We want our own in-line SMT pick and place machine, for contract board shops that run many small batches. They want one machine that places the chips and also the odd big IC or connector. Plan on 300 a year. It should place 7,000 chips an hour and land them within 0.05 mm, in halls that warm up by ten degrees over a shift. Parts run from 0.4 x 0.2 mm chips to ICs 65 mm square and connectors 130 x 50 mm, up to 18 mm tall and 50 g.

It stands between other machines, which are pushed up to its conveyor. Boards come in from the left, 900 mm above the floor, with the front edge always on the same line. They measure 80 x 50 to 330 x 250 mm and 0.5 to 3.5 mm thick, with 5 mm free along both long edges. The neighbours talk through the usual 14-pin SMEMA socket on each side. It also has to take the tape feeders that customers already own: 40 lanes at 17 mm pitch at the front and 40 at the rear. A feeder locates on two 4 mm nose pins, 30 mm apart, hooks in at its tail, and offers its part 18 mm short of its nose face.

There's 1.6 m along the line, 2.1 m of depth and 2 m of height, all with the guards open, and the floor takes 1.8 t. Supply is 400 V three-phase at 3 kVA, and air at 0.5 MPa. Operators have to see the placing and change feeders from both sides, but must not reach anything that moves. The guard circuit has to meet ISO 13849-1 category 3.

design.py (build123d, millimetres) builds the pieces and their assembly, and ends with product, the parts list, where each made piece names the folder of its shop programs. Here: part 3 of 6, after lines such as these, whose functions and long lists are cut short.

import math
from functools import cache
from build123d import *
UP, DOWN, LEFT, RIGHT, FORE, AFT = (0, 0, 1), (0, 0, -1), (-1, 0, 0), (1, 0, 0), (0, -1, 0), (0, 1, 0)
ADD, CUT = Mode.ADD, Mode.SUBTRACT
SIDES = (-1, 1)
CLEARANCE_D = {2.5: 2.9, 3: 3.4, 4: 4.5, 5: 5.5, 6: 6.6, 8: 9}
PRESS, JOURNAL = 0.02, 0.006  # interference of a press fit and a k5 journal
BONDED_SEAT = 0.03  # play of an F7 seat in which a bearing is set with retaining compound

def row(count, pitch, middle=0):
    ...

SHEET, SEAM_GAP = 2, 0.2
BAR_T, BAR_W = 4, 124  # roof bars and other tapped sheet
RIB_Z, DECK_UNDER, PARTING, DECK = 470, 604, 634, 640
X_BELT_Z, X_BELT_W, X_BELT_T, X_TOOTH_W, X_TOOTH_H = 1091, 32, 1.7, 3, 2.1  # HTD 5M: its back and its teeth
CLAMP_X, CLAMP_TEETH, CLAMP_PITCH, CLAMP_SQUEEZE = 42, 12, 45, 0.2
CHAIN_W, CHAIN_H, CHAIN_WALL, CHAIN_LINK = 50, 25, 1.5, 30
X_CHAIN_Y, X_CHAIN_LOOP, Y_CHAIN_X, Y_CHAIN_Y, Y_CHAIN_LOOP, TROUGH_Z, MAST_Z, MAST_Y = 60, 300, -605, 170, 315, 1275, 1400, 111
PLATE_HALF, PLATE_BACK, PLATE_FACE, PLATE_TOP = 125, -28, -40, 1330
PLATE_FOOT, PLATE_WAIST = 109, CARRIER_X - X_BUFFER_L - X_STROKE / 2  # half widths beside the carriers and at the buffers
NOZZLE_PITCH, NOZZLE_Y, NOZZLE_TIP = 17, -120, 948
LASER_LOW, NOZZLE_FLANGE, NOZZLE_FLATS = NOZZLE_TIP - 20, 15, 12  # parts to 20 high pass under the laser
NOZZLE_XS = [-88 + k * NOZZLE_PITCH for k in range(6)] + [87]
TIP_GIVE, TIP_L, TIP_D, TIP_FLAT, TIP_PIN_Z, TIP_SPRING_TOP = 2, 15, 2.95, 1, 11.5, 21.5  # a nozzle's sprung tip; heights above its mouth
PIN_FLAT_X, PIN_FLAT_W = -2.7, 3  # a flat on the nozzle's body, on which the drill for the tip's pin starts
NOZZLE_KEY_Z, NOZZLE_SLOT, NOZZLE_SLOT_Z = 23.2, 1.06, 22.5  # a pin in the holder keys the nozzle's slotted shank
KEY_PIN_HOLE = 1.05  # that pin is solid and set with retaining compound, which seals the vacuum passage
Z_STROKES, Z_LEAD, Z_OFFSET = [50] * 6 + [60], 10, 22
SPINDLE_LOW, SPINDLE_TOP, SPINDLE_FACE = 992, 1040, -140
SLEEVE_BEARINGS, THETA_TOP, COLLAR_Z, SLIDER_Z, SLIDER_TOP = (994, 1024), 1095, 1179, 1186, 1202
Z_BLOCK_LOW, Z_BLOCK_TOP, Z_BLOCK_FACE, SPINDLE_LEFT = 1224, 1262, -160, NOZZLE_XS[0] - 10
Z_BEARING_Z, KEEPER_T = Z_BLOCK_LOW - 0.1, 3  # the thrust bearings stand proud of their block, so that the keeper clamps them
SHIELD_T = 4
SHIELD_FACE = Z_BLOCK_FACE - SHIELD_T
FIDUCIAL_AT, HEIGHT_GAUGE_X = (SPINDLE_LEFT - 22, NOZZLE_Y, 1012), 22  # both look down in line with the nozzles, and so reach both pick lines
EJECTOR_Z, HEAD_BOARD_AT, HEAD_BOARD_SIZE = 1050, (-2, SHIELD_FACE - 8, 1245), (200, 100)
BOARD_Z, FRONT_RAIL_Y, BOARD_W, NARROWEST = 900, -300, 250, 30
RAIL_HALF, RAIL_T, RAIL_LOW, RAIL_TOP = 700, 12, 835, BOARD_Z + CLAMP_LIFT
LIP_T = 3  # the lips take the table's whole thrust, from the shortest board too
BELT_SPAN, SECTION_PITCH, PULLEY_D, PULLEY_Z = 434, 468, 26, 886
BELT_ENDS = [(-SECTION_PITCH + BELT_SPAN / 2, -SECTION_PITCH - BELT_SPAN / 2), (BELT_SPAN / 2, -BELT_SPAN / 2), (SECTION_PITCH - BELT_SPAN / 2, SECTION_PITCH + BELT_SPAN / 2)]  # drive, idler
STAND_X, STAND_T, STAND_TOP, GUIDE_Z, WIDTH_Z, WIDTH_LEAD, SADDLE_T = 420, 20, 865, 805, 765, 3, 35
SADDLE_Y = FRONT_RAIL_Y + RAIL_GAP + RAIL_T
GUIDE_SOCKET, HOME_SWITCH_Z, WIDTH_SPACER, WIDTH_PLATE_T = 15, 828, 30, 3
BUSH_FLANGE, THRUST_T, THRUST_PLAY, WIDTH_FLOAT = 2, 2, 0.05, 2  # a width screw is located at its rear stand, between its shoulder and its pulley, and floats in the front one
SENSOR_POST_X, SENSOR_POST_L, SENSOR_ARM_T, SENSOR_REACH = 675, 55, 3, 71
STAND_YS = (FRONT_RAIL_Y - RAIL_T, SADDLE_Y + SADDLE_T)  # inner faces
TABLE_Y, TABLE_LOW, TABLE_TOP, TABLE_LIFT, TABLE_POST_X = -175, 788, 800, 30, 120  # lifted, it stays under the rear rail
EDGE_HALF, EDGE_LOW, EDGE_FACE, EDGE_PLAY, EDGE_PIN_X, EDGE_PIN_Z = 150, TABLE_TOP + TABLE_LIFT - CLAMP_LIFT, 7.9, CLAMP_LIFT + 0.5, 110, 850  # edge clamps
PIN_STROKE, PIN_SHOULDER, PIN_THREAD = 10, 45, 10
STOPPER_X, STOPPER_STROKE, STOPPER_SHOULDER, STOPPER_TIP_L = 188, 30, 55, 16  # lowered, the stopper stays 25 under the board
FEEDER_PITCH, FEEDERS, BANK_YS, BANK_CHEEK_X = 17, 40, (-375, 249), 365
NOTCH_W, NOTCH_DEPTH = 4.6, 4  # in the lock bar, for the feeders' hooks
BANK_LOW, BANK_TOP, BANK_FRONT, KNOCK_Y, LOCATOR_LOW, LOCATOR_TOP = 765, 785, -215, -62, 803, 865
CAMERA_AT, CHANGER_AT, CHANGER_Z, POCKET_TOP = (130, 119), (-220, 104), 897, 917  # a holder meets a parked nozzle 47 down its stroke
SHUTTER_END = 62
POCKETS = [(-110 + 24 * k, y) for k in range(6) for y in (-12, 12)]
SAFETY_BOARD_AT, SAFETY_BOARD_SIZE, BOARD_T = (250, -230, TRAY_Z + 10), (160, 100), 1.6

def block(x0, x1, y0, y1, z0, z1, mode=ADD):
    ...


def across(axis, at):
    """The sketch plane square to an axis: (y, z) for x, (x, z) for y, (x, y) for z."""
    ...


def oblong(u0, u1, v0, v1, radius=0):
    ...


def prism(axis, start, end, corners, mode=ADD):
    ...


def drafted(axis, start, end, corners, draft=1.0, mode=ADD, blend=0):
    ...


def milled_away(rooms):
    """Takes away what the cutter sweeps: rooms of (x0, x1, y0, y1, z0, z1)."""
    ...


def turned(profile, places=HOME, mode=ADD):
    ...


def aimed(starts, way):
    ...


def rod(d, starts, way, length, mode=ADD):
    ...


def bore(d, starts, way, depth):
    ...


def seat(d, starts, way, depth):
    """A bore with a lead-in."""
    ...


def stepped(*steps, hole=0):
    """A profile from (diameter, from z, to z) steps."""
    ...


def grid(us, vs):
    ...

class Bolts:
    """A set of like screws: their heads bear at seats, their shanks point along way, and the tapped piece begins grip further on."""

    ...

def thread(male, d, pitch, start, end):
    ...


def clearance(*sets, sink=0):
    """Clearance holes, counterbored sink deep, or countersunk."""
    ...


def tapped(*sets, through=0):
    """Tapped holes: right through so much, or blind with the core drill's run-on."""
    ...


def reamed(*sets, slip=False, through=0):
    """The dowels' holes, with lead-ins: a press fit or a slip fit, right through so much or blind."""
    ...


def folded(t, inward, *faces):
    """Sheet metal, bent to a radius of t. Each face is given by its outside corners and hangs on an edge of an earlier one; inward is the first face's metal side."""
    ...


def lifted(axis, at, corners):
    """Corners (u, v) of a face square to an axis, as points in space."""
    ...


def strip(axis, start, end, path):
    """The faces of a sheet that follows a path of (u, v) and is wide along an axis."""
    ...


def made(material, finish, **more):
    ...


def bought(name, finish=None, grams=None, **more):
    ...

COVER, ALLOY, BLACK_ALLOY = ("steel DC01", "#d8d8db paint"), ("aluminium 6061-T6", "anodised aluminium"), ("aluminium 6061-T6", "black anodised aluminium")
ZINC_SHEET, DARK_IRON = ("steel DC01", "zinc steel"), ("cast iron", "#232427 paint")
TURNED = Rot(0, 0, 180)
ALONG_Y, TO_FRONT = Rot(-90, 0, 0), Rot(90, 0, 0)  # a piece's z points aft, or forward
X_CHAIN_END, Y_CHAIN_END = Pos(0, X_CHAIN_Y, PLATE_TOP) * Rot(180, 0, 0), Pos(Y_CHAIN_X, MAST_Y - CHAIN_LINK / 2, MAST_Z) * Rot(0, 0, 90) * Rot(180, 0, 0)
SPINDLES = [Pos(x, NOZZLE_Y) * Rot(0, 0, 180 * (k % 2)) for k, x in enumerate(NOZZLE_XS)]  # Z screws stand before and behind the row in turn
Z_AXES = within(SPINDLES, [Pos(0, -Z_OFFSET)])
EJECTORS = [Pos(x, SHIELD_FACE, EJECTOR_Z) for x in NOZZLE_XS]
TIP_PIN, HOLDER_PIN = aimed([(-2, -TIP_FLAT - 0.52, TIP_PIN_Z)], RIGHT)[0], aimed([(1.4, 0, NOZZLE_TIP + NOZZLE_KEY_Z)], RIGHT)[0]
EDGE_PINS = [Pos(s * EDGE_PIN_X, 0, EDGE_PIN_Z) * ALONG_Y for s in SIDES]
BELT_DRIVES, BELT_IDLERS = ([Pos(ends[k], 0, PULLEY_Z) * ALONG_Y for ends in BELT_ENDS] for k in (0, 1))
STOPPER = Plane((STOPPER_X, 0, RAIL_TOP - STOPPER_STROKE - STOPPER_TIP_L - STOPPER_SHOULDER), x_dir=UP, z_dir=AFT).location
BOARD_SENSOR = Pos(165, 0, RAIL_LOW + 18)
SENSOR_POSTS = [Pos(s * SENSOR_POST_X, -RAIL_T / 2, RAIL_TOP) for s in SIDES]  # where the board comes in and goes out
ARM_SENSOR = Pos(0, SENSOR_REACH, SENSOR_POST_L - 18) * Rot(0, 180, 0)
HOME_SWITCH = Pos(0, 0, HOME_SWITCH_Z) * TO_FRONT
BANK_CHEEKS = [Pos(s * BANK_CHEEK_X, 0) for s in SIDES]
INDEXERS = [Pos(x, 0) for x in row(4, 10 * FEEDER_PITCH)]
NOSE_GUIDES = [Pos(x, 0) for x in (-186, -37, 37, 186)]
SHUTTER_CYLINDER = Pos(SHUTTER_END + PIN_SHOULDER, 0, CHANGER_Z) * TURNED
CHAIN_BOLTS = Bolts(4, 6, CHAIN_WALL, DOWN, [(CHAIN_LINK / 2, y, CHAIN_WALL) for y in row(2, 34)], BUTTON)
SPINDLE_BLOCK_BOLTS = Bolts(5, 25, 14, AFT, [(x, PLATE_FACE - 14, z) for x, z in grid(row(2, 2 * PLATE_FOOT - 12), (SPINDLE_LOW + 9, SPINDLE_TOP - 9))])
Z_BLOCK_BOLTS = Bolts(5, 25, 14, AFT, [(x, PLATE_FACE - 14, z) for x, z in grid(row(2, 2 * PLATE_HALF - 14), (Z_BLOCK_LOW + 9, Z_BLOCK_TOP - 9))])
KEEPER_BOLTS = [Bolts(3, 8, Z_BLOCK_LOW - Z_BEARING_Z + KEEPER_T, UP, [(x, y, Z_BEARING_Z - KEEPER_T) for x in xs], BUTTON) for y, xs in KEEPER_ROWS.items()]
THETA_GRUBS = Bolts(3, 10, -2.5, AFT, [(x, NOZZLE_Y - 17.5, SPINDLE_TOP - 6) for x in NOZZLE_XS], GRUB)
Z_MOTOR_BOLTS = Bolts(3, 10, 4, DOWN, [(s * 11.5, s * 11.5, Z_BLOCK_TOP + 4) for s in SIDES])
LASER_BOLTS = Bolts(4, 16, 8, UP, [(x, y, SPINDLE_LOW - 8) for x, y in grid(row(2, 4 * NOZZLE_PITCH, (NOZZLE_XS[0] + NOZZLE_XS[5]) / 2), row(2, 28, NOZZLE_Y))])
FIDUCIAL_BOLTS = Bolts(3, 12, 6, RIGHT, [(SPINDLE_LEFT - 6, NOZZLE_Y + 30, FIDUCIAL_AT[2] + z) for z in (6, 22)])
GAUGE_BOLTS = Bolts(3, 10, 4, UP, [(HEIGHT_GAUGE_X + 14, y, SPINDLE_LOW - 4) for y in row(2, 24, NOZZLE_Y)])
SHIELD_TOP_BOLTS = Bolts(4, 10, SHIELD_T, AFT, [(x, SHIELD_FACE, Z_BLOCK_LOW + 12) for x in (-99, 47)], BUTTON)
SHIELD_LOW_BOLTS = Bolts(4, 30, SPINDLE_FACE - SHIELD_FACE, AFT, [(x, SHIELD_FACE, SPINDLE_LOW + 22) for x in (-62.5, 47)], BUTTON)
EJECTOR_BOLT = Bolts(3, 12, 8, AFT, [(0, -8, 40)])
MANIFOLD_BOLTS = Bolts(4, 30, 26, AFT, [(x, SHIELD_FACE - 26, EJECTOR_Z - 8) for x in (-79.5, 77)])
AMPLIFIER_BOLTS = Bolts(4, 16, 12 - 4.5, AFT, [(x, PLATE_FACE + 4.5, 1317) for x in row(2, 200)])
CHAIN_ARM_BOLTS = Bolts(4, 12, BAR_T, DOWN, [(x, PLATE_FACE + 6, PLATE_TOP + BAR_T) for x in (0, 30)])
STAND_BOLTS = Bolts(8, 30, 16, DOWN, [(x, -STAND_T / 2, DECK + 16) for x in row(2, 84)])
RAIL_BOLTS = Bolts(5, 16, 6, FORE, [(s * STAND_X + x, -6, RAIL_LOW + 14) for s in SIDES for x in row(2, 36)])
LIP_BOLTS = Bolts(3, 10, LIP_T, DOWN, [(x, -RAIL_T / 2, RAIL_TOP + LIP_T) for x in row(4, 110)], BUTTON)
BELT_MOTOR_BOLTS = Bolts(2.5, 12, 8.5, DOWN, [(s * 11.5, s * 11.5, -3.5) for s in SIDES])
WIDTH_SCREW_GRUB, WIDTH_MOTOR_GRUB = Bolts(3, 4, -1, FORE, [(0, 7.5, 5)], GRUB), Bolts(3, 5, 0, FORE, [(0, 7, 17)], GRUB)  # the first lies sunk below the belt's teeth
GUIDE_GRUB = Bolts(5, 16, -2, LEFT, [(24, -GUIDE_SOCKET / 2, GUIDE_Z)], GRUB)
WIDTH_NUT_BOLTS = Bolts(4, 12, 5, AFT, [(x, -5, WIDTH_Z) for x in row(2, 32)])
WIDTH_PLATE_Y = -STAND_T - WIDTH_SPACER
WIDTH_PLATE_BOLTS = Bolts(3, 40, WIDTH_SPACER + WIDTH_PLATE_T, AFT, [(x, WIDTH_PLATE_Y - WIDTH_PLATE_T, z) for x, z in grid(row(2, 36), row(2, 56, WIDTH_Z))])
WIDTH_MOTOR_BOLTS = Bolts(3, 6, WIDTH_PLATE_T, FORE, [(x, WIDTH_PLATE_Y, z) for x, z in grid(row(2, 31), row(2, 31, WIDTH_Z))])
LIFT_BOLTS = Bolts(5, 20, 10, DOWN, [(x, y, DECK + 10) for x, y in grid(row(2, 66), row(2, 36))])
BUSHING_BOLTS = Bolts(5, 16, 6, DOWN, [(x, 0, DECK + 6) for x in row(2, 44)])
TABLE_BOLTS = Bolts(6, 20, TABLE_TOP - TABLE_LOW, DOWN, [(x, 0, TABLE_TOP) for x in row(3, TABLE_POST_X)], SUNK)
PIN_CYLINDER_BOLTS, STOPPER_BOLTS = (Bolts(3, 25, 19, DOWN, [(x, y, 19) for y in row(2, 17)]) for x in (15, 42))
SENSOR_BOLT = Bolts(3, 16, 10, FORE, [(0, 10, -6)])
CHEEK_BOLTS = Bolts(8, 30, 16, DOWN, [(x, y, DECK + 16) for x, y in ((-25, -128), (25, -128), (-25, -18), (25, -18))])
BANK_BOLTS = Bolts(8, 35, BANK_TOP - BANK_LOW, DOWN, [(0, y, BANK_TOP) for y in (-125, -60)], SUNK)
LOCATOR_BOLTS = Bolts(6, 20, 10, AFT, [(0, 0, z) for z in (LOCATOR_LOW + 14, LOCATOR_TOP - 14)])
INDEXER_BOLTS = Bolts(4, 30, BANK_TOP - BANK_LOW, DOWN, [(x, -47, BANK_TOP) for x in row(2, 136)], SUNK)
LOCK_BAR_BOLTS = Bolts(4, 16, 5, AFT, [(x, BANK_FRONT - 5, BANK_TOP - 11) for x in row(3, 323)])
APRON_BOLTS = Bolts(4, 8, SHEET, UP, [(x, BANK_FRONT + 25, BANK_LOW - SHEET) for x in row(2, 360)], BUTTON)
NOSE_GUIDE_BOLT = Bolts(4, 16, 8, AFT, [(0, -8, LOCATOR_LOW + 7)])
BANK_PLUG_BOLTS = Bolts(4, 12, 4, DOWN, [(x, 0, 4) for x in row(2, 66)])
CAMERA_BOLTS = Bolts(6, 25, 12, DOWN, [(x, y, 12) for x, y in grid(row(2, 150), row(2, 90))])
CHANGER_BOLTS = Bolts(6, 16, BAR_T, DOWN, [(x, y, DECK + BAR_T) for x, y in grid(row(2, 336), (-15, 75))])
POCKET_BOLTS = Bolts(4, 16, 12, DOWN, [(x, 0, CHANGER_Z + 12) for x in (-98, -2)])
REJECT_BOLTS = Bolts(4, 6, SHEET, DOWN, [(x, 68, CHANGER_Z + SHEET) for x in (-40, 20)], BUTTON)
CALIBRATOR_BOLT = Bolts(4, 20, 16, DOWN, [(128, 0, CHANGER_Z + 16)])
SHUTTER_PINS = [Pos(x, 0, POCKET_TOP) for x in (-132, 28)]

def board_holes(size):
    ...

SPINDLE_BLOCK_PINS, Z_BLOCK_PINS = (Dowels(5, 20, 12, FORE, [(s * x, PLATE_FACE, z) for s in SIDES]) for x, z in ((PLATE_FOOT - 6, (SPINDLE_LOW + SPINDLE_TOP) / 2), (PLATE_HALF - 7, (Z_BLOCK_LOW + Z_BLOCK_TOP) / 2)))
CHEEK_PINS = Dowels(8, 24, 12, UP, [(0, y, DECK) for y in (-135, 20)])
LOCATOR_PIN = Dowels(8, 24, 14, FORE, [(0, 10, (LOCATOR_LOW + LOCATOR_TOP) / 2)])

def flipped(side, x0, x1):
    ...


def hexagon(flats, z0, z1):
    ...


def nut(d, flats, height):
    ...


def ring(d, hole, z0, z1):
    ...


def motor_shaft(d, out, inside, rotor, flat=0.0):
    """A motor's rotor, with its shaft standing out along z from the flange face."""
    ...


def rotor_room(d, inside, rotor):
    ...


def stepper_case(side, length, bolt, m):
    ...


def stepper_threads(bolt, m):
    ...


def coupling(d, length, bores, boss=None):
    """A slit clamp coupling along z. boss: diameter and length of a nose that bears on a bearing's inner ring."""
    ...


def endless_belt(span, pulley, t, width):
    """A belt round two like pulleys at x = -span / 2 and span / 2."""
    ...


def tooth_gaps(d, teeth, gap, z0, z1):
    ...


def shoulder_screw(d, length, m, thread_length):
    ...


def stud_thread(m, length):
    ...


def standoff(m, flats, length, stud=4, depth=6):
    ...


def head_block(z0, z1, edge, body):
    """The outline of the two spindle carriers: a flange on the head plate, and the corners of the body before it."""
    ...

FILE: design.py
@made(*BLACK_ALLOY)
def make_spindle_block():
    neck, left, right = PLATE_FOOT - 18, SPINDLE_LEFT, NOZZLE_XS[-1] + 10
    with BuildPart() as housing:
        head_block(SPINDLE_LOW, SPINDLE_TOP, PLATE_FOOT, [(-neck,), (-neck, -70, 6.5), (left, -80, 3), (left, SPINDLE_FACE, 3), (right, SPINDLE_FACE, 3), (right, -80, 3), (neck, -70, 6.5), (neck,)])
        prism("z", SPINDLE_LOW, SPINDLE_TOP, oblong(-80, 80, -96, -54, 9), CUT)
        axes = [(x, NOZZLE_Y, SPINDLE_TOP) for x in NOZZLE_XS]
        seat(15, axes, DOWN, SPINDLE_TOP - SLEEVE_BEARINGS[0])  # H7: sleeve, bearings and motor slide in as one, and the motor's spigot holds the outer rings down
        bore(13, axes, DOWN, SPINDLE_TOP - SPINDLE_LOW)
        clearance(SPINDLE_BLOCK_BOLTS)
        tapped(THETA_GRUBS, through=14)
        tapped(LASER_BOLTS, FIDUCIAL_BOLTS, GAUGE_BOLTS, SHIELD_LOW_BOLTS)
        reamed(SPINDLE_BLOCK_PINS, slip=True)
    return housing.part


@made(*BLACK_ALLOY)
def make_z_motor_block():
    height = Z_BLOCK_TOP - Z_BLOCK_LOW
    with BuildPart() as housing:
        head_block(Z_BLOCK_LOW, Z_BLOCK_TOP, PLATE_HALF - 1, [(-99.5,), (-105.5, Z_BLOCK_FACE, 3), (105, Z_BLOCK_FACE, 3), (105,)])
        prism("z", Z_BLOCK_LOW, Z_BLOCK_TOP, [(-87, -54, 7), (-87, -78, 7), (21, -78, 7), (21, -108, 7), (93, -108, 7), (93, -54, 7)], CUT)
        axes = [(p.position.X, p.position.Y, Z_BLOCK_TOP) for p in Z_AXES]
        seat(18, axes, DOWN, height - 10)  # the motor's pilot, and room for the coupling
        bore(7.5, axes, DOWN, height)
        seat(9, [(x, y, Z_BLOCK_LOW) for x, y, _ in axes], UP, Z_BEARING_Z + 8 - Z_BLOCK_LOW)  # H7: its shoulder takes the placing force
        bore(6.5, [(x, NOZZLE_Y, Z_BLOCK_TOP) for x in NOZZLE_XS], DOWN, height)  # for the vacuum hoses
        for x, y, _ in axes:  # a key reaches both screws of each coupling
            bore(5.5, [(x + 4, Z_BLOCK_FACE, Z_BLOCK_LOW + z) for z in (14, 25.5)], AFT, y - 5 - Z_BLOCK_FACE)
        clearance(Z_BLOCK_BOLTS)
        tapped(*[Z_MOTOR_BOLTS.at([axis * Rot(0, 0, 90)]) for axis in Z_AXES], SHIELD_TOP_BOLTS, *KEEPER_BOLTS)
        reamed(Z_BLOCK_PINS, slip=True)
    return housing.part


@made("stainless steel 304", "stainless steel")
def make_bearing_keeper():
    left, right, step, front, rear = NOZZLE_XS[0] - 10, NOZZLE_XS[6] + 10, NOZZLE_XS[5] + 22, NOZZLE_Y - 34, NOZZLE_Y + 34
    with BuildPart() as keeper:
        prism("z", Z_BEARING_Z - KEEPER_T, Z_BEARING_Z, [(left, front, 3), (right, front, 3), (right, NOZZLE_Y - 11, 3), (step, NOZZLE_Y - 11, 3), (step, rear, 3), (left, rear, 3)])
        bore(7.5, [(p.position.X, p.position.Y, Z_BEARING_Z) for p in Z_AXES + SPINDLES[:6]], DOWN, KEEPER_T)
        clearance(*KEEPER_BOLTS)
    return keeper.part


SPLINE = "hollow ball spline 6 with rotating sleeve"
THETA_SERVO = "hollow-shaft AC servo motor 10 W, 48 V, 0.032 N m, with 18-bit encoder"
Z_SERVO = "AC servo motor 30 W, 48 V, 0.095 N m, 5000 rpm, with 18-bit encoder"


@bought(SPLINE, "ground steel", material="bearing steel")
def make_spline_sleeve():
    low, high = SLEEVE_BEARINGS
    with BuildPart() as sleeve:
        journal = 10 + JOURNAL / 2  # js5, for the thin rings
        turned(stepped((journal, low, low + 4), (11.5, low + 4, high), (journal, high, high + 4), (9.9, high + 4, high + 12), hole=6.05))
        bore(8 - PRESS, [(0, 0, high + 12)], DOWN, 7)  # the rotor is pressed in above the bearing
        for s in SIDES:  # the rows of balls
            block(s * 2.65, s * 3.2, -0.55, 0.55, low + 4, high - 4)
    return sleeve.part


SHAFT_NUT_Z, SPACER_BORE = SLIDER_Z + 5, 13


@made("stainless steel 303", "stainless steel")
def make_bearing_spacer():  # as long as the sleeve's shoulder, so that the motor clamps both outer rings
    return ring(14.9, SPACER_BORE, SLEEVE_BEARINGS[0] + 4, SLEEVE_BEARINGS[1])


@bought(SPLINE, "ground steel", material="bearing steel", threads=[thread(True, 5, 0.5, (0, 0, SHAFT_NUT_Z - 1), (0, 0, SHAFT_NUT_Z + 3.5))])
def make_spline_shaft():
    """Collar and bearing slide onto its stepped end, under a nut; without that nut, it draws out downward."""
    low = NOZZLE_TIP + 30
    with BuildPart() as shaft:
        turned([(1.25, low), (2.6, low), *stepped((6, low + 0.4, COLLAR_Z), (5, COLLAR_Z, SHAFT_NUT_Z + 3.5), (4, SHAFT_NUT_Z + 3.5, SLIDER_TOP - 2), hole=2.5)[1:]])
        for s in SIDES:
            block(s * 2.6, s * 3.2, -0.6, 0.6, low + 14, THETA_TOP, CUT)
    return shaft.part


@bought(THETA_SERVO, "black paint", 32, material="aluminium")
def make_theta_motor():
    with BuildPart() as motor:
        turned(stepped((14.96, SLEEVE_BEARINGS[1] + 4, SPINDLE_TOP), (16.4, SPINDLE_TOP, THETA_TOP - 3), hole=8.1))
        bore(12.6, [(0, 0, SLEEVE_BEARINGS[1] + 4)], UP, 1)
        bore(10.4, [(0, 0, SLEEVE_BEARINGS[1] + 4)], UP, 9)
        bore(11.4, [(0, 0, SPINDLE_TOP + 3.8)], UP, 36.4)
        block(-4, 4, 7, 13, THETA_TOP - 18, THETA_TOP - 6)  # socket
    return motor.part


@bought(THETA_SERVO, "bright steel", material="steel C45")
def make_theta_rotor():
    with BuildPart() as rotor:
        turned(stepped((8, SLEEVE_BEARINGS[1] + 5, SPINDLE_TOP + 4), (11, SPINDLE_TOP + 4, SPINDLE_TOP + 40), (8, SPINDLE_TOP + 40, THETA_TOP - 2), (12, THETA_TOP - 2, THETA_TOP), hole=6.4))
    return rotor.part


RETURN_SPRING = {"wire": 0.5, "outer": 8, "active_coils": 30, "free_length": 134, "fitted_length": COLLAR_Z - THETA_TOP, "ends": "closed"}  # on the spline shaft: 2.5 N at the top against 1.7 of weight
COLLAR_BORE = 5.03


@made("spring steel", "bright steel")
def make_return_spring():
    return ring(RETURN_SPRING["outer"], RETURN_SPRING["outer"] - 2 * RETURN_SPRING["wire"], 0, RETURN_SPRING["fitted_length"])


@made("stainless steel 303", "stainless steel")
def make_spring_collar():
    with BuildPart() as collar:
        turned(stepped((11, COLLAR_Z, SLIDER_Z - 2), (6.8, SLIDER_Z - 2, SLIDER_Z), hole=COLLAR_BORE))
    return collar.part


@bought("slotted bearing nut M5 x 0.5", "blackened steel", material="steel C45", threads=[thread(False, 5, 0.5, (0, 0, 0), (0, 0, 3))])
def make_shaft_nut():
    with BuildPart() as part:
        turned(stepped((6.8, 0, 0.5), (8, 0.5, 3), hole=5))
        with Locations(*[(s * 4, 0, 3) for s in SIDES]):
            Box(2, 1.2, 3, mode=CUT)
    return part.part


@made(*ALLOY, threads=[thread(False, 10, 1, (0, 0, SLIDER_TOP), (0, 0, SLIDER_Z + 5)), thread(False, 10, 1, (0, -Z_OFFSET, SLIDER_TOP), (0, -Z_OFFSET, SLIDER_Z))])
def make_z_slider():
    height = SLIDER_TOP - SLIDER_Z
    with BuildPart() as slider:
        prism("z", SLIDER_Z, SLIDER_TOP, oblong(-8, 8, -Z_OFFSET - 8, 8, 6))
        seat(11 + BONDED_SEAT, [(0, 0, SLIDER_Z)], UP, 5)  # for a 685 bearing, which lifts the shaft
        bore(10, [(0, 0, SLIDER_Z), (0, -Z_OFFSET, SLIDER_Z)], UP, height)  # tapped M10 x 1
    return slider.part


@bought("sealed rotary vacuum joint M10 x 1 for a 4 shaft and 4 hose", "brass", material="brass", threads=[thread(True, 10, 1, (0, 0, SLIDER_TOP), (0, 0, SLIDER_TOP - 7))])
def make_rotary_joint():
    with BuildPart() as joint:
        turned(stepped((10, SLIDER_TOP - 7, SLIDER_TOP), (8, SLIDER_TOP, SLIDER_TOP + 14)))
        hexagon(12, SLIDER_TOP, SLIDER_TOP + 5)
        turned(stepped((4.06, SLIDER_TOP - 7, SLIDER_TOP - 1), (2.5, SLIDER_TOP - 1, SLIDER_TOP + 14)), mode=CUT)
    return joint.part


def z_screw(stroke):
    end = SLIDER_Z - 20 - stroke
    with BuildPart() as part:
        turned(stepped((9, end - 3, end), (6, end, SLIDER_TOP), (9, SLIDER_TOP, SLIDER_TOP + 3), (5.5, SLIDER_TOP + 3, Z_BEARING_Z), (4 + JOURNAL / 2, Z_BEARING_Z, Z_BEARING_Z + 19)))
    return part.part


def z_nut():
    with BuildPart() as part:
        turned(stepped((14, SLIDER_Z - 20, SLIDER_Z), (10, SLIDER_Z, SLIDER_TOP), hole=6.06))
    return part.part


Z_BALL_SCREW = "miniature ball screw and nut 6 x 10 with end stops, stroke {}"
Z_NUT_THREAD = [thread(True, 10, 1, (0, 0, SLIDER_Z), (0, 0, SLIDER_TOP))]


@bought(Z_BALL_SCREW.format(Z_STROKES[0]), "bright steel", material="bearing steel")
def make_z_screw():
    return z_screw(Z_STROKES[0])


@bought(Z_BALL_SCREW.format(Z_STROKES[0]), "grey steel", material="bearing steel", threads=Z_NUT_THREAD)
def make_z_nut():
    return z_nut()


@bought(Z_BALL_SCREW.format(Z_STROKES[-1]), "bright steel", material="bearing steel")
def make_long_z_screw():
    return z_screw(Z_STROKES[-1])


@bought(Z_BALL_SCREW.format(Z_STROKES[-1]), "grey steel", material="bearing steel", threads=Z_NUT_THREAD)
def make_long_z_nut():
    return z_nut()


@bought("clamp coupling 13 x 22, bores 4 and 5", "aluminium", material="aluminium")
def make_z_coupling():
    return coupling(13, 22, (4, 5), boss=(5.5, 3))


@bought(Z_SERVO, "black paint", 170, material="aluminium")
def make_z_motor():
    with BuildPart() as motor:
        prism("z", -48, 0, oblong(-14, 14, -14, 14, 1))
        corners = grid(row(2, 23), row(2, 23))
        for x, y in corners:
            block(x * 0.7, x * 1.3, y * 0.7, y * 1.3, -48, -4, CUT)
        bore(3.4, [(x, y, 0) for x, y in corners], DOWN, 4)
        turned(stepped((22, -62, -48), (16, -48, 0), (17.97, 0, 2)))
        rotor_room(5, 42, 12)
    return motor.part


@bought(Z_SERVO, "bright steel", material="steel C45")
def make_z_motor_shaft():
    return motor_shaft(5, 16, 42, 12)


@made("stainless steel 303", "stainless steel")
def make_nozzle_holder():
    low, top = NOZZLE_TIP + 16, NOZZLE_TIP + 42
    with BuildPart() as holder:
        turned([(2.525, low), (5.1, low), (5.5, low + 0.4), (5.5, top - 0.4), (5.1, top), (2.525, top)])
        bore(9.05, [(0, 0, low)], UP, 2)  # the magnet is glued in
        bore(6 - PRESS, [(0, 0, top)], DOWN, 12)
        bore(KEY_PIN_HOLE, [HOLDER_PIN.position], RIGHT, 5)
    return holder.part


@bought("ring magnet 9 x 5.2 x 2, NdFeB", "nickel", material="steel")
def make_nozzle_magnet():
    return ring(9, 5.2, NOZZLE_TIP + 16, NOZZLE_TIP + 18)


NOZZLE_SHANK, NOZZLE_GUIDE = (5, 16, 23.6), (3, 8, TIP_L + 3)  # ground: diameter, from and to


def nozzle_outside():
    """All nozzles have one slotted shank, and a flange that the magnet holds and the changer's shutter strips off; its flats keep it turned right in the rack."""
    turned([*stepped((7, 8, 14.5), (NOZZLE_FLANGE, 14.5, 16), NOZZLE_SHANK)[:-1], (2.1, 24), (0, 24)])
    block(-NOZZLE_FLATS / 2, NOZZLE_FLATS / 2, -8, 8, 0, 24, Mode.INTERSECT)
    block(-3, 3, -NOZZLE_SLOT / 2, NOZZLE_SLOT / 2, NOZZLE_SLOT_Z, 24, CUT)


@made("stainless steel 420", "stainless steel")
def make_nozzle_body():
    with BuildPart() as body:
        nozzle_outside()
        turned(stepped(NOZZLE_GUIDE, (2.8, TIP_L + 3, TIP_SPRING_TOP), (1.8, TIP_SPRING_TOP, 24)), mode=CUT)
        block(-4, PIN_FLAT_X, -4, 4, TIP_PIN_Z - PIN_FLAT_W / 2, TIP_PIN_Z + PIN_FLAT_W / 2, CUT)
        bore(1, [TIP_PIN.position - Vector(2, 0, 0)], RIGHT, 8)
    return body.part


TIP_FLAT_ZS = (TIP_PIN_Z - 0.52 - TIP_GIVE, TIP_PIN_Z + 0.52)


def nozzle_tip(*mouth):
    """Slides in the nozzle's body; the pin that lies on its flat turns it and ends its stroke. It is not magnetic, and so lets go of the chip."""
    with BuildPart() as tip:
        turned([*mouth, (TIP_D / 2, 5), (TIP_D / 2, TIP_L), (0.6, TIP_L)])
        block(-2, 2, -2, -TIP_FLAT, *TIP_FLAT_ZS, CUT)
    return tip.part


@made("stainless steel 303", "stainless steel")
def make_nozzle():  # 0.09 N at 80 kPa: chips and small packages
    return nozzle_tip((0.6, 0), (1.2, 0), (1.2, 4))


@made("stainless steel 303", "stainless steel")
def make_wide_nozzle():  # 4 N at 80 kPa: parts to 50 g
    return nozzle_tip((0.6, 3), (4, 3), (4, 0), (4.75, 0), (4.75, 5))


NOZZLE_SPRING = {"wire": 0.3, "outer": 2.6, "active_coils": 9, "free_length": 8.3, "fitted_length": TIP_SPRING_TOP - TIP_L, "ends": "closed"}  # sets the placing force, 1.2 to 2.5 N; the vacuum draws the tip in with 0.55


@made("stainless steel 304", "stainless steel")
def make_nozzle_spring():
    return ring(NOZZLE_SPRING["outer"], NOZZLE_SPRING["outer"] - 2 * NOZZLE_SPRING["wire"], 0, NOZZLE_SPRING["fitted_length"])


@bought("nozzle with a sprung ceramic tip for 0.4 x 0.2 chips", "blackened steel", material="stainless steel 420")
def make_fine_nozzle():  # its tip is drawn as one with its body
    with BuildPart() as part:
        nozzle_outside()
        turned([(0, 0), (0.2, 0), (0.3, 2), (TIP_D / 2, 5), (TIP_D / 2, 8), (0, 8)])
        turned(stepped((0.15, 0, 6), (1.8, 6, 24)), mode=CUT)
    return part.part

@bought("six-nozzle laser centring sensor 24 V 8 W", "black paint", 1100, material="aluminium")
def make_laser_sensor():
    x0, x1 = NOZZLE_XS[0] - 14, NOZZLE_XS[5] + 14  # a 50 x 150 part on the seventh nozzle turns past this end
    with BuildPart() as laser:
        prism("z", LASER_LOW, SPINDLE_LOW, oblong(x0, x1, NOZZLE_Y - 62, NOZZLE_Y + 62, 5))
        block(x0, x1, NOZZLE_Y - 28, NOZZLE_Y + 28, LASER_LOW, SPINDLE_LOW - 8, CUT)  # clears a 33.5 square part as it turns
        prism("z", SPINDLE_LOW - 8, SPINDLE_LOW, oblong(NOZZLE_XS[0] - 9, NOZZLE_XS[5] + 9, NOZZLE_Y - 8, NOZZLE_Y + 8, 6), CUT)
        block(x0 + 3, x1 - 3, NOZZLE_Y - 29, NOZZLE_Y + 29, LASER_LOW + 8, LASER_LOW + 12, CUT)  # windows of emitter and receiver
        clearance(LASER_BOLTS)
    return laser.part


@bought("fiducial camera with LED ring light 24 V 3 W", "black paint", 190, material="aluminium")
def make_fiducial_camera():
    x, y, z = FIDUCIAL_AT
    with BuildPart() as camera:
        prism("z", z, z + 32, oblong(x - 22, x + 22, y - 22, y + 22, 4))
        block(SPINDLE_LEFT - 6, SPINDLE_LEFT, y, y + 37, z, z + 28)  # mounting tab
        rod(28, [(x, y, z + 32)], UP, 85)
        turned([(0, 0), (14, 0), (7, 12), (0, 12)], [Pos(FIDUCIAL_AT)], CUT)
        clearance(FIDUCIAL_BOLTS)
    return camera.part


@bought("laser height gauge 24 V 2 W", "#3a3d44 plastic", 80, material="PC")
def make_height_gauge():
    x, low = HEIGHT_GAUGE_X, NOZZLE_TIP + 6
    with BuildPart() as gauge:
        prism("z", low, SPINDLE_LOW, oblong(x - 9, x + 9, NOZZLE_Y - 20, NOZZLE_Y + 20, 3))
        prism("z", SPINDLE_LOW - 4, SPINDLE_LOW, oblong(x, x + 19, NOZZLE_Y - 17, NOZZLE_Y + 17, 3))
        bore(8, [(x, y, low) for y in row(2, 23, NOZZLE_Y)], UP, 1)
        clearance(GAUGE_BOLTS)
    return gauge.part


@made("aluminium 5052-H32", "#8e9096 paint")
def make_head_shield():
    ports = grid(row(4, CLAMP_PITCH / 3, CLAMP_X), row(5, CLAMP_PITCH / 3, X_BELT_Z + CLAMP_PITCH / 6))  # a key reaches the belt clamp's screws through four of them
    with BuildPart() as shield:
        prism("y", SHIELD_FACE, Z_BLOCK_FACE, oblong(-PLATE_FOOT, 105, 1000, 1302, 6))
        bore(9, [(x, SHIELD_FACE, z) for x, z in grid(row(12, NOZZLE_PITCH, -3), (1146, 1163, 1180)) + ports], AFT, SHIELD_T)
        clearance(SHIELD_TOP_BOLTS, SHIELD_LOW_BOLTS)
        tapped(EJECTOR_BOLT.at(EJECTORS), MANIFOLD_BOLTS, through=SHIELD_T)
        bore(3, [(HEAD_BOARD_AT[0] + x, SHIELD_FACE, HEAD_BOARD_AT[2] + z) for x, z in board_holes(HEAD_BOARD_SIZE)], AFT, SHIELD_T)
    return shield.part


@bought("aluminium spacer 8 x 4.3 x 20", "aluminium", material="aluminium")
def make_shield_spacer():
    return ring(8, 4.3, 0, SPINDLE_FACE - Z_BLOCK_FACE)


@bought("vacuum ejector with 24 V 1 W valve that vents it when off, filter and pressure sensor", "#cfcab8 plastic", 45, material="PBT")
def make_ejector():
    with BuildPart() as ejector:
        block(-7.5, 7.5, -8, 0, 0, 72)
        block(-7.5, 7.5, -28, -8, 14, 35)  # valve
        rod(12, [(0, -13, 46)], UP, 26)  # filter
        rod(7, [(0, -13, 72)], UP, 6)
        turned(stepped((10, 6, 14), hole=6), [Pos(0, -18)])  # push-in port
        clearance(EJECTOR_BOLT)
    return ejector.part


@bought("air manifold with seven outlets", "black anodised aluminium", material="aluminium")
def make_air_manifold():
    with BuildPart() as manifold:
        block(NOZZLE_XS[0] - 10, NOZZLE_XS[-1] + 10, SHIELD_FACE - 26, SHIELD_FACE, EJECTOR_Z - 15, EJECTOR_Z - 1)
        rod(6, [(x, SHIELD_FACE - 18, EJECTOR_Z - 1) for x in NOZZLE_XS], UP, 14)
        clearance(MANIFOLD_BOLTS)
    return manifold.part


@bought("hexagon standoff M3 x 8, male and female", "brass", material="brass", threads=[*stud_thread(3, 4), thread(False, 3, 0.5, (0, 0, 8), (0, 0, 2))])
def make_short_standoff():
    return standoff(3, 5.5, 8)


@bought("hexagon standoff M3 x 10, male and female", "brass", material="brass", threads=[*stud_thread(3, 4), thread(False, 3, 0.5, (0, 0, 10), (0, 0, 4))])
def make_standoff():
    return standoff(3, 5.5, 10)


def bare_board(size):
    with BuildPart() as board:
        block(-size[0] / 2, size[0] / 2, -size[1] / 2, size[1] / 2, 0, BOARD_T)
        bore(3.2, [(x, y, 0) for x, y in board_holes(size)], UP, BOARD_T)
    return board.part


@made("FR4", "black")
def make_head_board():
    return bare_board(HEAD_BOARD_SIZE)


@bought("14-axis servo amplifier 48 V 20 A (30 A peak) with serial link", "#2c2e33 paint", 1600, material="aluminium", threads=AMPLIFIER_BOLTS.threads(11))
def make_head_amplifier():
    with BuildPart() as amplifier:
        block(-108, 108, PLATE_BACK, 22, 1202, 1324)
        for x in row(21, 10):
            block(x - 3, x + 3, 12, 22, 1202, 1324, CUT)
        tapped(AMPLIFIER_BOLTS, through=11)
    return amplifier.part


@made(*ZINC_SHEET)
def make_chain_arm():
    with BuildPart() as arm:
        prism("z", PLATE_TOP, PLATE_TOP + BAR_T, oblong(-8, 38, PLATE_FACE, X_CHAIN_Y + CHAIN_W / 2, 3))
        clearance(CHAIN_ARM_BOLTS)
        tapped(CHAIN_BOLTS.at([X_CHAIN_END]), through=BAR_T)
    return arm.part



@made(*BLACK_ALLOY)
def make_conveyor_rail():
    belt_top = PULLEY_Z + PULLEY_D / 2
    with BuildPart() as rail:
        prism("y", -RAIL_T, 0, oblong(-RAIL_HALF, RAIL_HALF, RAIL_LOW, RAIL_TOP, 3))
        for s, ends in grid(SIDES, ((EDGE_HALF + 3, BELT_SPAN / 2 - 16), row(2, BELT_SPAN - 32, SECTION_PITCH))):  # ledges under the belts
            prism("y", 0, 4, oblong(*flipped(s, *ends), belt_top - 8, belt_top))
        seat(22, [(drive, -RAIL_T, PULLEY_Z) for drive, _ in BELT_ENDS], AFT, RAIL_T)
        bore(4, [(idler, 0, PULLEY_Z) for _, idler in BELT_ENDS] + [pin.position for pin in EDGE_PINS], FORE, RAIL_T)
        clearance(RAIL_BOLTS, BELT_MOTOR_BOLTS.at(BELT_DRIVES), sink=6)
        tapped(LIP_BOLTS, Bolts(5, 8, 0, DOWN, [post.position for post in SENSOR_POSTS]))
        tapped(STOPPER_BOLTS.at([STOPPER]), SENSOR_BOLT.at([BOARD_SENSOR]), through=RAIL_T)
    return rail.part


EDGE_TOP, EDGE_GROOVE_DEPTH, EDGE_LEDGE = PULLEY_Z + PULLEY_D / 2, 4.2, 4.4
EDGE_GROOVE, EDGE_STEP = (EDGE_TOP - PULLEY_D - 8, EDGE_TOP - PULLEY_D + 2), EDGE_TOP - 9


@made(*BLACK_ALLOY)
def make_edge_clamp():
    """Hangs on two pins as the middle belt's ledge. The table lifts it, and with it belt and board, until the board's edge is pinched under the lip."""
    with BuildPart() as bar:
        prism("y", 0.1, EDGE_FACE, oblong(-EDGE_HALF, EDGE_HALF, EDGE_LOW, EDGE_TOP, 3))
        block(-EDGE_HALF, EDGE_HALF, 0, EDGE_GROOVE_DEPTH, *EDGE_GROOVE, CUT)  # for the belt's return
        block(-EDGE_HALF, EDGE_HALF, EDGE_LEDGE, EDGE_FACE, EDGE_STEP, EDGE_TOP, CUT)  # clears parts under the board
        for x in row(2, 2 * EDGE_PIN_X):
            prism("y", 0, EDGE_FACE, oblong(x - 3.15, x + 3.15, EDGE_PIN_Z - 3 - EDGE_PLAY, EDGE_PIN_Z + 3, 3), CUT)
    return bar.part


@made("stainless steel 304", "stainless steel")
def make_clamp_lip():
    with BuildPart() as lip:
        prism("z", RAIL_TOP, RAIL_TOP + LIP_T, oblong(-185, 178, -RAIL_T, 3, 1))
        clearance(LIP_BOLTS)
    return lip.part


BELT_STEPPER, WIDTH_STEPPER = "stepper motor NEMA 11, 48 V 0.7 A, 0.1 N m", "stepper motor NEMA 17, 48 V 1.5 A, 0.4 N m"


@bought(BELT_STEPPER, "black paint", 130, material="aluminium", threads=stepper_threads(23, 2.5))
def make_belt_motor():
    return stepper_case(28, 45, 23, 2.5)


@bought(BELT_STEPPER, "bright steel", material="steel C45")
def make_belt_motor_shaft():
    return motor_shaft(5, 24, 40, 14, flat=0.5)


@made(*ALLOY)
def make_belt_pulley():
    with BuildPart() as pulley:
        turned(stepped((PULLEY_D, 0.3, 3.8), (PULLEY_D + 1.6, 3.8, 5), (14, 5, 11.5), hole=5))
        bore(3, [(0, 0, 8)], FORE, 7)
    return pulley.part


@made("acetal (POM)", "white plastic")
def make_idler_pulley():
    with BuildPart() as pulley:
        turned(stepped((PULLEY_D, 0.2, 3.8), (PULLEY_D + 1.6, 3.8, 5), (12, 5, 7.8), hole=6.1))
    return pulley.part


@bought("shoulder screw 6 x 8, M4", "blackened steel", material="steel C45", threads=stud_thread(4, 8))
def make_idler_pin():
    return shoulder_screw(6, 8, 4, 8)


@bought("elastic antistatic flat belt 3 x 1, endless, 920 long", "#2f6b4a rubber", material="rubber", flexible=True)
def make_edge_belt():  # stretched on by 3.5%
    return endless_belt(BELT_SPAN, PULLEY_D, 1, 3)


@made(*BLACK_ALLOY)
def make_rail_stand():
    toe = DECK + 16
    with BuildPart() as stand:
        prism("y", -STAND_T, 0, [(-55, DECK), (55, DECK), (55, toe), (26, toe, 6.5), (26, STAND_TOP, 3), (-26, STAND_TOP, 3), (-26, toe, 6.5), (-55, toe)])
        seat(16, [(0, 0, GUIDE_Z)], FORE, GUIDE_SOCKET)  # H7: the shaft slides in to its floor, and a set screw holds it
        seat(12 - PRESS, [(0, 0, WIDTH_Z)], FORE, STAND_T)
        bore(5, [(x, 0, RAIL_LOW + 14) for x in row(2, 36)], FORE, STAND_T)
        bore(8, [HOME_SWITCH.position], FORE, STAND_T)  # tapped M8 x 1
        clearance(STAND_BOLTS)
        tapped(WIDTH_PLATE_BOLTS)
        tapped(GUIDE_GRUB, through=22)
    return stand.part


def fine_thread(male, z0, z1):
    return [thread(male, 8, 1, (0, 0, z0), (0, 0, z1))]


@bought("inductive home switch M8 x 1, 24 V, NPN, 1.5 mm", "nickel", material="brass", threads=fine_thread(True, 0.5, 32))
def make_home_switch():
    with BuildPart() as switch:
        turned(stepped((8, 0.5, 32), (6.5, 32, 40)))
    return switch.part


@bought("thin hexagon nut M8 x 1", "nickel", material="brass", threads=fine_thread(False, 0, 4))
def make_thin_nut():
    return nut(8, 13, 4)


@made(*BLACK_ALLOY)
def make_rail_saddle():
    with BuildPart() as saddle:
        prism("y", 0, SADDLE_T, oblong(-26, 26, WIDTH_Z - 22, STAND_TOP, 3))
        seat(22 - 2 * PRESS, [(0, 0, GUIDE_Z)], AFT, SADDLE_T)
        seat(22, [(0, 0, WIDTH_Z)], AFT, SADDLE_T)
        tapped(WIDTH_NUT_BOLTS, RAIL_BOLTS.at([Pos(-STAND_X, -RAIL_T) * TURNED]))
    return saddle.part


@bought("hardened and ground shaft 16 h6 x 340", "chrome", material="bearing steel")
def make_guide_shaft():
    with BuildPart() as shaft:
        rod(16, [(0, STAND_YS[0] - GUIDE_SOCKET, GUIDE_Z)], AFT, STAND_YS[1] - STAND_YS[0] + 2 * GUIDE_SOCKET)
        chamfer(shaft.edges().filter_by(GeomType.CIRCLE), 0.5)
    return shaft.part


@made("acetal (POM)", "black plastic")
def make_stop_sleeve():
    return ring(28, 15.95, STAND_YS[0], SADDLE_Y - BOARD_W + NARROWEST)


@bought("sintered bronze bush 16 x 22 x 32", "bronze", material="sintered bronze")
def make_saddle_bush():
    return ring(22, 16.05, 0, 32)


@bought("flanged sintered bronze bush 8 x 12 x 12", "bronze", material="sintered bronze")
def make_stand_bush():
    with BuildPart() as bush:
        turned(stepped((12, -12, 0), (16, 0, BUSH_FLANGE), hole=8.04))
    return bush.part


@bought("sintered bronze thrust washer 8.2 x 20 x 2", "bronze", material="sintered bronze")
def make_thrust_washer():  # the pulley is set against it on a feeler gauge, which fixes the screw's end play
    return ring(20, 8.2, 0, THRUST_T)


WIDTH_SCREW = "lead screw Tr12 x 3 with flanged bronze nut, ends machined"


@bought(WIDTH_SCREW, "bright steel", material="steel C45")
def make_width_screw():
    front, rear = STAND_YS[0] + BUSH_FLANGE + WIDTH_FLOAT, STAND_YS[1] - BUSH_FLANGE - THRUST_PLAY
    with BuildPart() as part:
        turned(stepped((8, front - 18, front), (12, front, rear), (8, rear, rear + 32)))
        block(-4, 4, -4, -3.5, rear + 23, rear + 32, CUT)  # flat for the pulley's set screw
    return part.part


@bought(WIDTH_SCREW, "bronze", material="bronze")
def make_width_nut():
    with BuildPart() as part:
        turned(stepped((42, -5, 0), (21.96, 0, 25), hole=12.1), [Pos(0, 0, WIDTH_Z) * ALONG_Y])
        clearance(WIDTH_NUT_BOLTS)
    return part.part


@bought("timing pulley 3M, 20 teeth, bores 8 and 5", "aluminium", material="aluminium", threads=WIDTH_SCREW_GRUB.threads(4.5) + WIDTH_MOTOR_GRUB.threads(4.5))
def make_width_pulley():
    with BuildPart() as pulley:
        turned(stepped((22, 0, 1), (18.34, 1, 11), (22, 11, 12), (16, 12, 22)))
        turned(stepped((8, 0, 9), (5, 9, 22)), mode=CUT)
        bore(3, [(0, 0, grub.places[0].position.Z) for grub in (WIDTH_SCREW_GRUB, WIDTH_MOTOR_GRUB)], AFT, 10)
        tooth_gaps(18.34, 20, 1.8, 1, 11)
    return pulley.part


@bought("timing belt 3M, 9 wide, endless, 1740 long", "black rubber", material="rubber", flexible=True)
def make_width_belt():  # its teeth are left off
    return endless_belt(2 * STAND_X, 18.34, 1.3, 9)


@bought(WIDTH_STEPPER, "black paint", 250, material="aluminium", threads=stepper_threads(31, 3))
def make_width_motor():
    return stepper_case(42, 40, 31, 3)


@bought(WIDTH_STEPPER, "bright steel", material="steel C45")
def make_width_motor_shaft():
    return motor_shaft(5, 18, 35, 21, flat=0.5)


@bought("aluminium spacer 6 x 3.2 x 30", "aluminium", material="aluminium")
def make_motor_spacer():
    return ring(6, 3.2, 0, WIDTH_SPACER)


@made(*ZINC_SHEET)
def make_motor_plate():
    """Comes off with the motor, so that the belt can be changed."""
    with BuildPart() as plate:
        prism("y", WIDTH_PLATE_Y - WIDTH_PLATE_T, WIDTH_PLATE_Y, oblong(-25, 25, WIDTH_Z - 35, WIDTH_Z + 35, 3))
        bore(22.2, [(0, WIDTH_PLATE_Y, WIDTH_Z)], FORE, WIDTH_PLATE_T)  # NEMA 17
        clearance(WIDTH_PLATE_BOLTS, WIDTH_MOTOR_BOLTS)
    return plate.part


LIFT_CYLINDER = "air cylinder 40 x 30 with foot flange and two end switches 24 V"
PIN_CYLINDER, STOPPER_CYLINDER = (f"pin cylinder 10 x {stroke}, double acting, with two end switches 24 V" for stroke in (PIN_STROKE, STOPPER_STROKE))
LIFT_SWITCH_ZS = (DECK + 20, DECK + 20 + TABLE_LIFT)


@bought(LIFT_CYLINDER, "aluminium", material="aluminium")
def make_lift_cylinder():
    with BuildPart() as cylinder:
        block(-42, 42, -26, 26, DECK, DECK + 10)
        prism("z", DECK, DECK + 80, oblong(-26, 26, -26, 26, 5))
        turned(stepped((40, DECK + 10, DECK + 20 + TABLE_LIFT), (16.06, DECK + 20 + TABLE_LIFT, DECK + 80)), mode=CUT)
        rod(10, [(0, 26, DECK + z) for z in (20, 60)], AFT, 10)  # air fittings
        for z in LIFT_SWITCH_ZS:
            block(26, 30, -2, 2, z - 6, z + 6)
        clearance(LIFT_BOLTS)
    return cylinder.part


TABLE_THREAD = [thread(False, 6, 1, (0, 0, TABLE_LOW), (0, 0, TABLE_LOW - 14))]


@bought(LIFT_CYLINDER, "chrome", material="steel C45", threads=TABLE_THREAD)
def make_lift_rod():
    with BuildPart() as part:
        turned(stepped((39.9, DECK + 10, DECK + 20), (16, DECK + 20, TABLE_LOW)))
        bore(6, [(0, 0, TABLE_LOW)], DOWN, 14)
    return part.part


@bought("flanged linear ball bush 16, long", "ground steel", 300, material="bearing steel")
def make_table_bushing():
    with BuildPart() as bushing:
        turned(stepped((56, DECK, DECK + 6), (28, DECK + 6, DECK + 110), hole=16.04))
        clearance(BUSHING_BOLTS)
    return bushing.part


@bought("hardened and ground shaft 16 h6 x 143, tapped M6", "chrome", material="bearing steel", threads=TABLE_THREAD)
def make_table_post():
    with BuildPart() as post:
        turned([(0, DECK + 5), (7.5, DECK + 5), (8, DECK + 5.5), (8, TABLE_LOW), (0, TABLE_LOW)])
        bore(6, [(0, 0, TABLE_LOW)], DOWN, 14)
    return post.part


@made("mild steel S235", "nickel")
def make_support_table():
    with BuildPart() as table:
        prism("z", TABLE_LOW, TABLE_TOP, oblong(-160, 160, -124, 124, 8))
        clearance(TABLE_BOLTS)
    return table.part


@made(*ALLOY)
def make_support_pin():
    height = BOARD_Z - EDGE_LOW  # level with the lifted belts, whatever the board; the pins are set by hand, after the width
    with BuildPart() as pin:
        turned([(0, 0), (10, 0), (10, 10), (6, 14), (6, height - 24), (1.5, height), (0, height)])
        bore(12, [(0, 0, 0)], UP, 3)
    return pin.part


@bought("MAGNET 12x3")
def make_pin_magnet():
    with BuildPart() as magnet:
        rod(12, [(0, 0, 0)], UP, 3)
    return magnet.part


def end_switches(stroke):
    return [Pos(7, -2.5, 21), Pos(13 + stroke, 2.5, 21)]


def pin_cylinder(stroke, bolts):
    with BuildPart() as cylinder:
        block(0, 20 + stroke, -12.5, 12.5, 0, 19)
        with Locations(*end_switches(stroke)):
            Box(10, 4, 4)
        bore(10, [(4, 0, 11)], RIGHT, 6 + stroke)
        bore(6.05, [(4, 0, 11)], RIGHT, 16 + stroke)
        clearance(bolts)
    return cylinder.part


def piston_rod(shoulder):
    with BuildPart() as part:
        turned(stepped((9.94, 4, 10), (6, 10, shoulder), (4, shoulder, shoulder + PIN_THREAD)), aimed([(0, 0, 11)], RIGHT))
    return part.part


def rod_thread(shoulder):
    return [thread(True, 4, 0.7, (shoulder, 0, 11), (shoulder + PIN_THREAD, 0, 11))]


@bought(PIN_CYLINDER, "aluminium", material="aluminium")
def make_pin_cylinder():
    return pin_cylinder(PIN_STROKE, PIN_CYLINDER_BOLTS)


@bought(PIN_CYLINDER, "chrome", material="stainless steel 304", threads=rod_thread(PIN_SHOULDER))
def make_pin_cylinder_rod():
    return piston_rod(PIN_SHOULDER)


@bought(STOPPER_CYLINDER, "aluminium", material="aluminium")
def make_stopper_cylinder():
    return pin_cylinder(STOPPER_STROKE, STOPPER_BOLTS)


@bought(STOPPER_CYLINDER, "chrome", material="stainless steel 304", threads=rod_thread(STOPPER_SHOULDER))
def make_stopper_rod():
    return piston_rod(STOPPER_SHOULDER)


@made("acetal (POM)", "white plastic")
def make_stopper_tip():
    with BuildPart() as tip:
        rod(10, [(0, 0, 0)], UP, STOPPER_TIP_L)  # raised, it stands from 11 under the board up to the lips
        turned(stepped((4, 0, PIN_THREAD + 2), (3.3, PIN_THREAD + 2, STOPPER_TIP_L)), mode=CUT)  # tapped M4
    return tip.part


@bought("reflective board sensor 24 V, NPN", "black plastic", material="PBT")
def make_board_sensor():
    with BuildPart() as sensor:
        block(-8, 8, 0, 10, -12, 14)
        bore(4, [(x, 6.5, 14) for x in (-3, 3)], DOWN, 0.5)
        clearance(SENSOR_BOLT)
    return sensor.part


@bought("hexagon standoff M5 x 55, male and female", "nickel", material="steel C45", threads=[*stud_thread(5, 8), thread(False, 5, 0.8, (0, 0, SENSOR_POST_L), (0, 0, SENSOR_POST_L - 10))])
def make_sensor_post():
    return standoff(5, 8, SENSOR_POST_L, stud=8, depth=10)


@made(*ZINC_SHEET)
def make_sensor_arm():
    """Holds a sensor over the gate; it slides under its knob, to keep clear of a board's cut-outs."""
    top = SENSOR_POST_L + SENSOR_ARM_T
    with BuildPart() as arm:
        folded(SENSOR_ARM_T, DOWN, *strip("x", -8, 8, [(-16, top), (SENSOR_REACH, top), (SENSOR_REACH, top - 24)]))
        with BuildSketch(across("z", SENSOR_POST_L)):
            with Locations((0, 20)):
                SlotCenterToCenter(54, CLEARANCE_D[5], rotation=90)
        extrude(amount=SENSOR_ARM_T, mode=CUT)
        tapped(SENSOR_BOLT.at([ARM_SENSOR]), through=SENSOR_ARM_T)
    return arm.part


@bought("star knob 25 with an M5 x 10 stud", "black plastic", material="PA6", threads=stud_thread(5, 10))
def make_star_knob():
    with BuildPart() as knob:
        turned([(0, -10), (2.5, -10), (2.5, 0), (6, 0), (6, 7), (12.5, 8), (12.5, 15, 2), (0, 15)])
        bore(8, [(p.position.X, p.position.Y, 0) for p in PolarLocations(14, 6)], UP, 15)
    return knob.part


# ---------------------------------------------------------------- feeder banks; y = 0 is the face that locates the feeders

def cheek_casting():
    low = DECK - 3
    with BuildPart() as cheek:
        drafted("z", low, DECK + 18, oblong(-36, 36, -150, 38, 10), 2)
        drafted("z", low, BANK_LOW + 3, oblong(-14, 14, -146, 20, 6))
        drafted("z", low, LOCATOR_TOP + 15, oblong(-15, 15, 3, 36, 7))
    return cheek.part


CHEEK_SEATS = [("-Z", (-45, 45, -240, 130, DECK - 3, DECK)), ("+Z", (-75, 75, -160, -10, BANK_LOW, BANK_LOW + 3)), ("+Z", (-75, 75, -4, 44, LOCATOR_TOP + 12, LOCATOR_TOP + 15)),
               ("-Y", (-100, 100, 3, 10, LOCATOR_LOW - 2, LOCATOR_TOP + 20))]


@made(*DARK_IRON)
def make_bank_cheek():
    with BuildPart() as cheek:
        add(cheek_casting())
        milled_away(room for _, room in CHEEK_SEATS)
        clearance(CHEEK_BOLTS, sink=3)
        tapped(BANK_BOLTS, LOCATOR_BOLTS)
        reamed(CHEEK_PINS, slip=True)
        reamed(LOCATOR_PIN)
    return cheek.part


@made("mild steel S235", "blackened steel")
def make_bank_table():
    with BuildPart() as table:
        prism("z", BANK_LOW, BANK_TOP, oblong(-BANK_CHEEK_X - 18, BANK_CHEEK_X + 18, BANK_FRONT, -36, 6))
        bore(7, [(x, KNOCK_Y, BANK_TOP) for x in row(FEEDERS, FEEDER_PITCH)], DOWN, BANK_TOP - BANK_LOW)
        clearance(BANK_BOLTS.at(BANK_CHEEKS), INDEXER_BOLTS.at(INDEXERS))
        tapped(LOCK_BAR_BOLTS, APRON_BOLTS)
    return table.part


@made("steel C45", "nickel")
def make_locating_plate():
    with BuildPart() as plate:
        prism("y", 0, 10, oblong(-BANK_CHEEK_X - 12, BANK_CHEEK_X + 12, LOCATOR_LOW, LOCATOR_TOP, 2))
        bore(4.1, [(x, 0, z) for x, z in grid(row(2 * FEEDERS - 1, FEEDER_PITCH / 2), (LOCATOR_LOW + 21, LOCATOR_TOP - 11))], AFT, 10)  # for the feeders' pins
        clearance(LOCATOR_BOLTS.at(BANK_CHEEKS))
        tapped(NOSE_GUIDE_BOLT.at(NOSE_GUIDES), through=10)
        reamed(LOCATOR_PIN.at(BANK_CHEEKS), slip=True, through=10)
    return plate.part


@made("steel C45", "nickel")
def make_lock_bar():
    half, top = FEEDERS * FEEDER_PITCH / 2, BANK_TOP + 2
    with BuildPart() as bar:
        block(-half, half, BANK_FRONT - 10, BANK_FRONT, top - 20, top)
        with Locations(*[(x, BANK_FRONT - 5, top) for x in row(FEEDERS, FEEDER_PITCH)]):  # notches for the feeders' hooks
            Box(NOTCH_W, 10, 2 * NOTCH_DEPTH, mode=CUT)
        clearance(LOCK_BAR_BOLTS, sink=5)
    return bar.part


@made("steel DC01", "#2b2b2e paint")
def make_bank_apron():
    y = BANK_FRONT + 2
    with BuildPart() as apron:
        folded(SHEET, DOWN, lifted("z", BANK_LOW, oblong(-235, 235, y, y + 36)), lifted("y", y, [(-235, BANK_LOW), (235, BANK_LOW), (222, BANK_LOW - 30), (-222, BANK_LOW - 30)]))
        clearance(APRON_BOLTS)
    return apron.part


@made(*ALLOY)
def make_nose_guide():
    with BuildPart() as guide:
        prism("y", -8, 0, oblong(-24, 24, LOCATOR_LOW - 8, LOCATOR_LOW + 14, 3))
        clearance(NOSE_GUIDE_BOLT)
    return guide.part


@bought("manifold of ten knock cylinders with 24 V 0.5 W valves, 17 pitch", "#3b3c40 paint", 900, material="aluminium", threads=INDEXER_BOLTS.threads(12))
def make_feeder_indexer():  # its knock pins are drawn at rest, as one with the manifold
    stations = row(10, FEEDER_PITCH)
    with BuildPart() as indexer:
        block(-84, 84, -76, -40, BANK_LOW - 30, BANK_LOW)
        with Locations(*[(x, -80, BANK_LOW - 46) for x in stations]):
            Box(12, 60, 34)
        rod(6, [(x, KNOCK_Y, BANK_LOW) for x in stations], UP, 36)
        tapped(INDEXER_BOLTS, through=12)
    return indexer.part


@bought("36-way bank connector with hood, 24 V 3 A", "#2f8fdc plastic", 60, material="PBT")
def make_bank_connector():
    with BuildPart() as plug:
        prism("z", 0, 4, oblong(-39, 39, -10, 10, 3))
        block(-27, 27, -10, 10, 4, 26)
        prism("y", -8, 8, [(-20, 26), (20, 26), (7, 42), (-7, 42)])
        clearance(BANK_PLUG_BOLTS)
    return plug.part


# ---------------------------------------------------------------- part camera and nozzle changer

@bought("part recognition camera with LED light box 24 V 20 W", "black paint", 3200, material="aluminium")
def make_part_camera():
    with BuildPart() as camera:
        prism("z", 0, 12, oblong(-85, 85, -55, 55, 6))
        block(-35, 35, 30, 45, 12, 190)
        block(-22, 22, -22, 30, 50, 105)
        rod(38, [(0, 0, 105)], UP, 70)
        drafted("z", 250, 172, oblong(-62, 62, -62, 62), 18)
        drafted("z", 250, 180, oblong(-56, 56, -56, 56), 24, CUT)
        bore(30, [(0, 0, 180)], DOWN, 6)
        clearance(CAMERA_BOLTS)
    return camera.part


@made("steel DC01", "black paint")
def make_changer_stand():
    toe = DECK + BAR_T
    with BuildPart() as stand:
        folded(BAR_T, DOWN, *strip("y", -35, 100, [(-185, toe), (-150, toe), (-150, CHANGER_Z), (150, CHANGER_Z), (150, toe), (185, toe)]))
        clearance(CHANGER_BOLTS)
        tapped(POCKET_BOLTS, REJECT_BOLTS, CALIBRATOR_BOLT, PIN_CYLINDER_BOLTS.at([SHUTTER_CYLINDER]), through=BAR_T)
    return stand.part


POCKET_RECESS, POCKET_DEPTH = (NOZZLE_FLATS + 0.2, NOZZLE_FLANGE + 0.4), 1.6


@made(*ALLOY)
def make_nozzle_rack():
    with BuildPart() as rack:
        prism("z", CHANGER_Z, POCKET_TOP, oblong(-140, 38, -25, 25, 3))
        bore(10.5, [(x, y, POCKET_TOP) for x, y in POCKETS], DOWN, POCKET_TOP - CHANGER_Z)
        with BuildSketch(across("z", POCKET_TOP)):
            with Locations(*POCKETS):
                RectangleRounded(*POCKET_RECESS, 3)
        extrude(amount=-POCKET_DEPTH, mode=CUT)
        bore(4, [pin.position for pin in SHUTTER_PINS], DOWN, POCKET_TOP - CHANGER_Z)
        clearance(POCKET_BOLTS, sink=8)
    return rack.part


@made("stainless steel 304", "stainless steel")
def make_shutter():
    """Shut, it lies on the nozzles' flanges while their holders pass through its slots; open, its round holes free them."""
    top, first, last = POCKET_TOP + SHEET + 0.1, POCKETS[0][0], POCKETS[-1][0] + PIN_STROKE
    with BuildPart() as shutter:
        folded(SHEET, DOWN, *strip("y", -25, 25, [(-142, top), (SHUTTER_END, top), (SHUTTER_END, CHANGER_Z + 3)]))
        with BuildSketch(Plane.XY.offset(top)):
            with Locations(*[(pin.position.X + PIN_STROKE / 2, 0) for pin in SHUTTER_PINS]):
                SlotCenterToCenter(PIN_STROKE + 1, 6.3)
            with Locations(*[((first + last) / 2, y) for _, y in POCKETS[:2]]):
                SlotCenterToCenter(last - first, 12)
            with Locations(*[(x + PIN_STROKE, y) for x, y in POCKETS]):
                Circle(NOZZLE_FLANGE / 2 + 0.75)
        extrude(amount=-SHEET, mode=CUT)
        bore(4.5, [(SHUTTER_END, 0, CHANGER_Z + 11)], LEFT, SHEET)
    return shutter.part


@bought("shoulder screw 6 x 2.3, M4", "blackened steel", material="steel C45", threads=stud_thread(4, 8))
def make_shutter_pin():
    return shoulder_screw(6, 2.3, 4, 8)
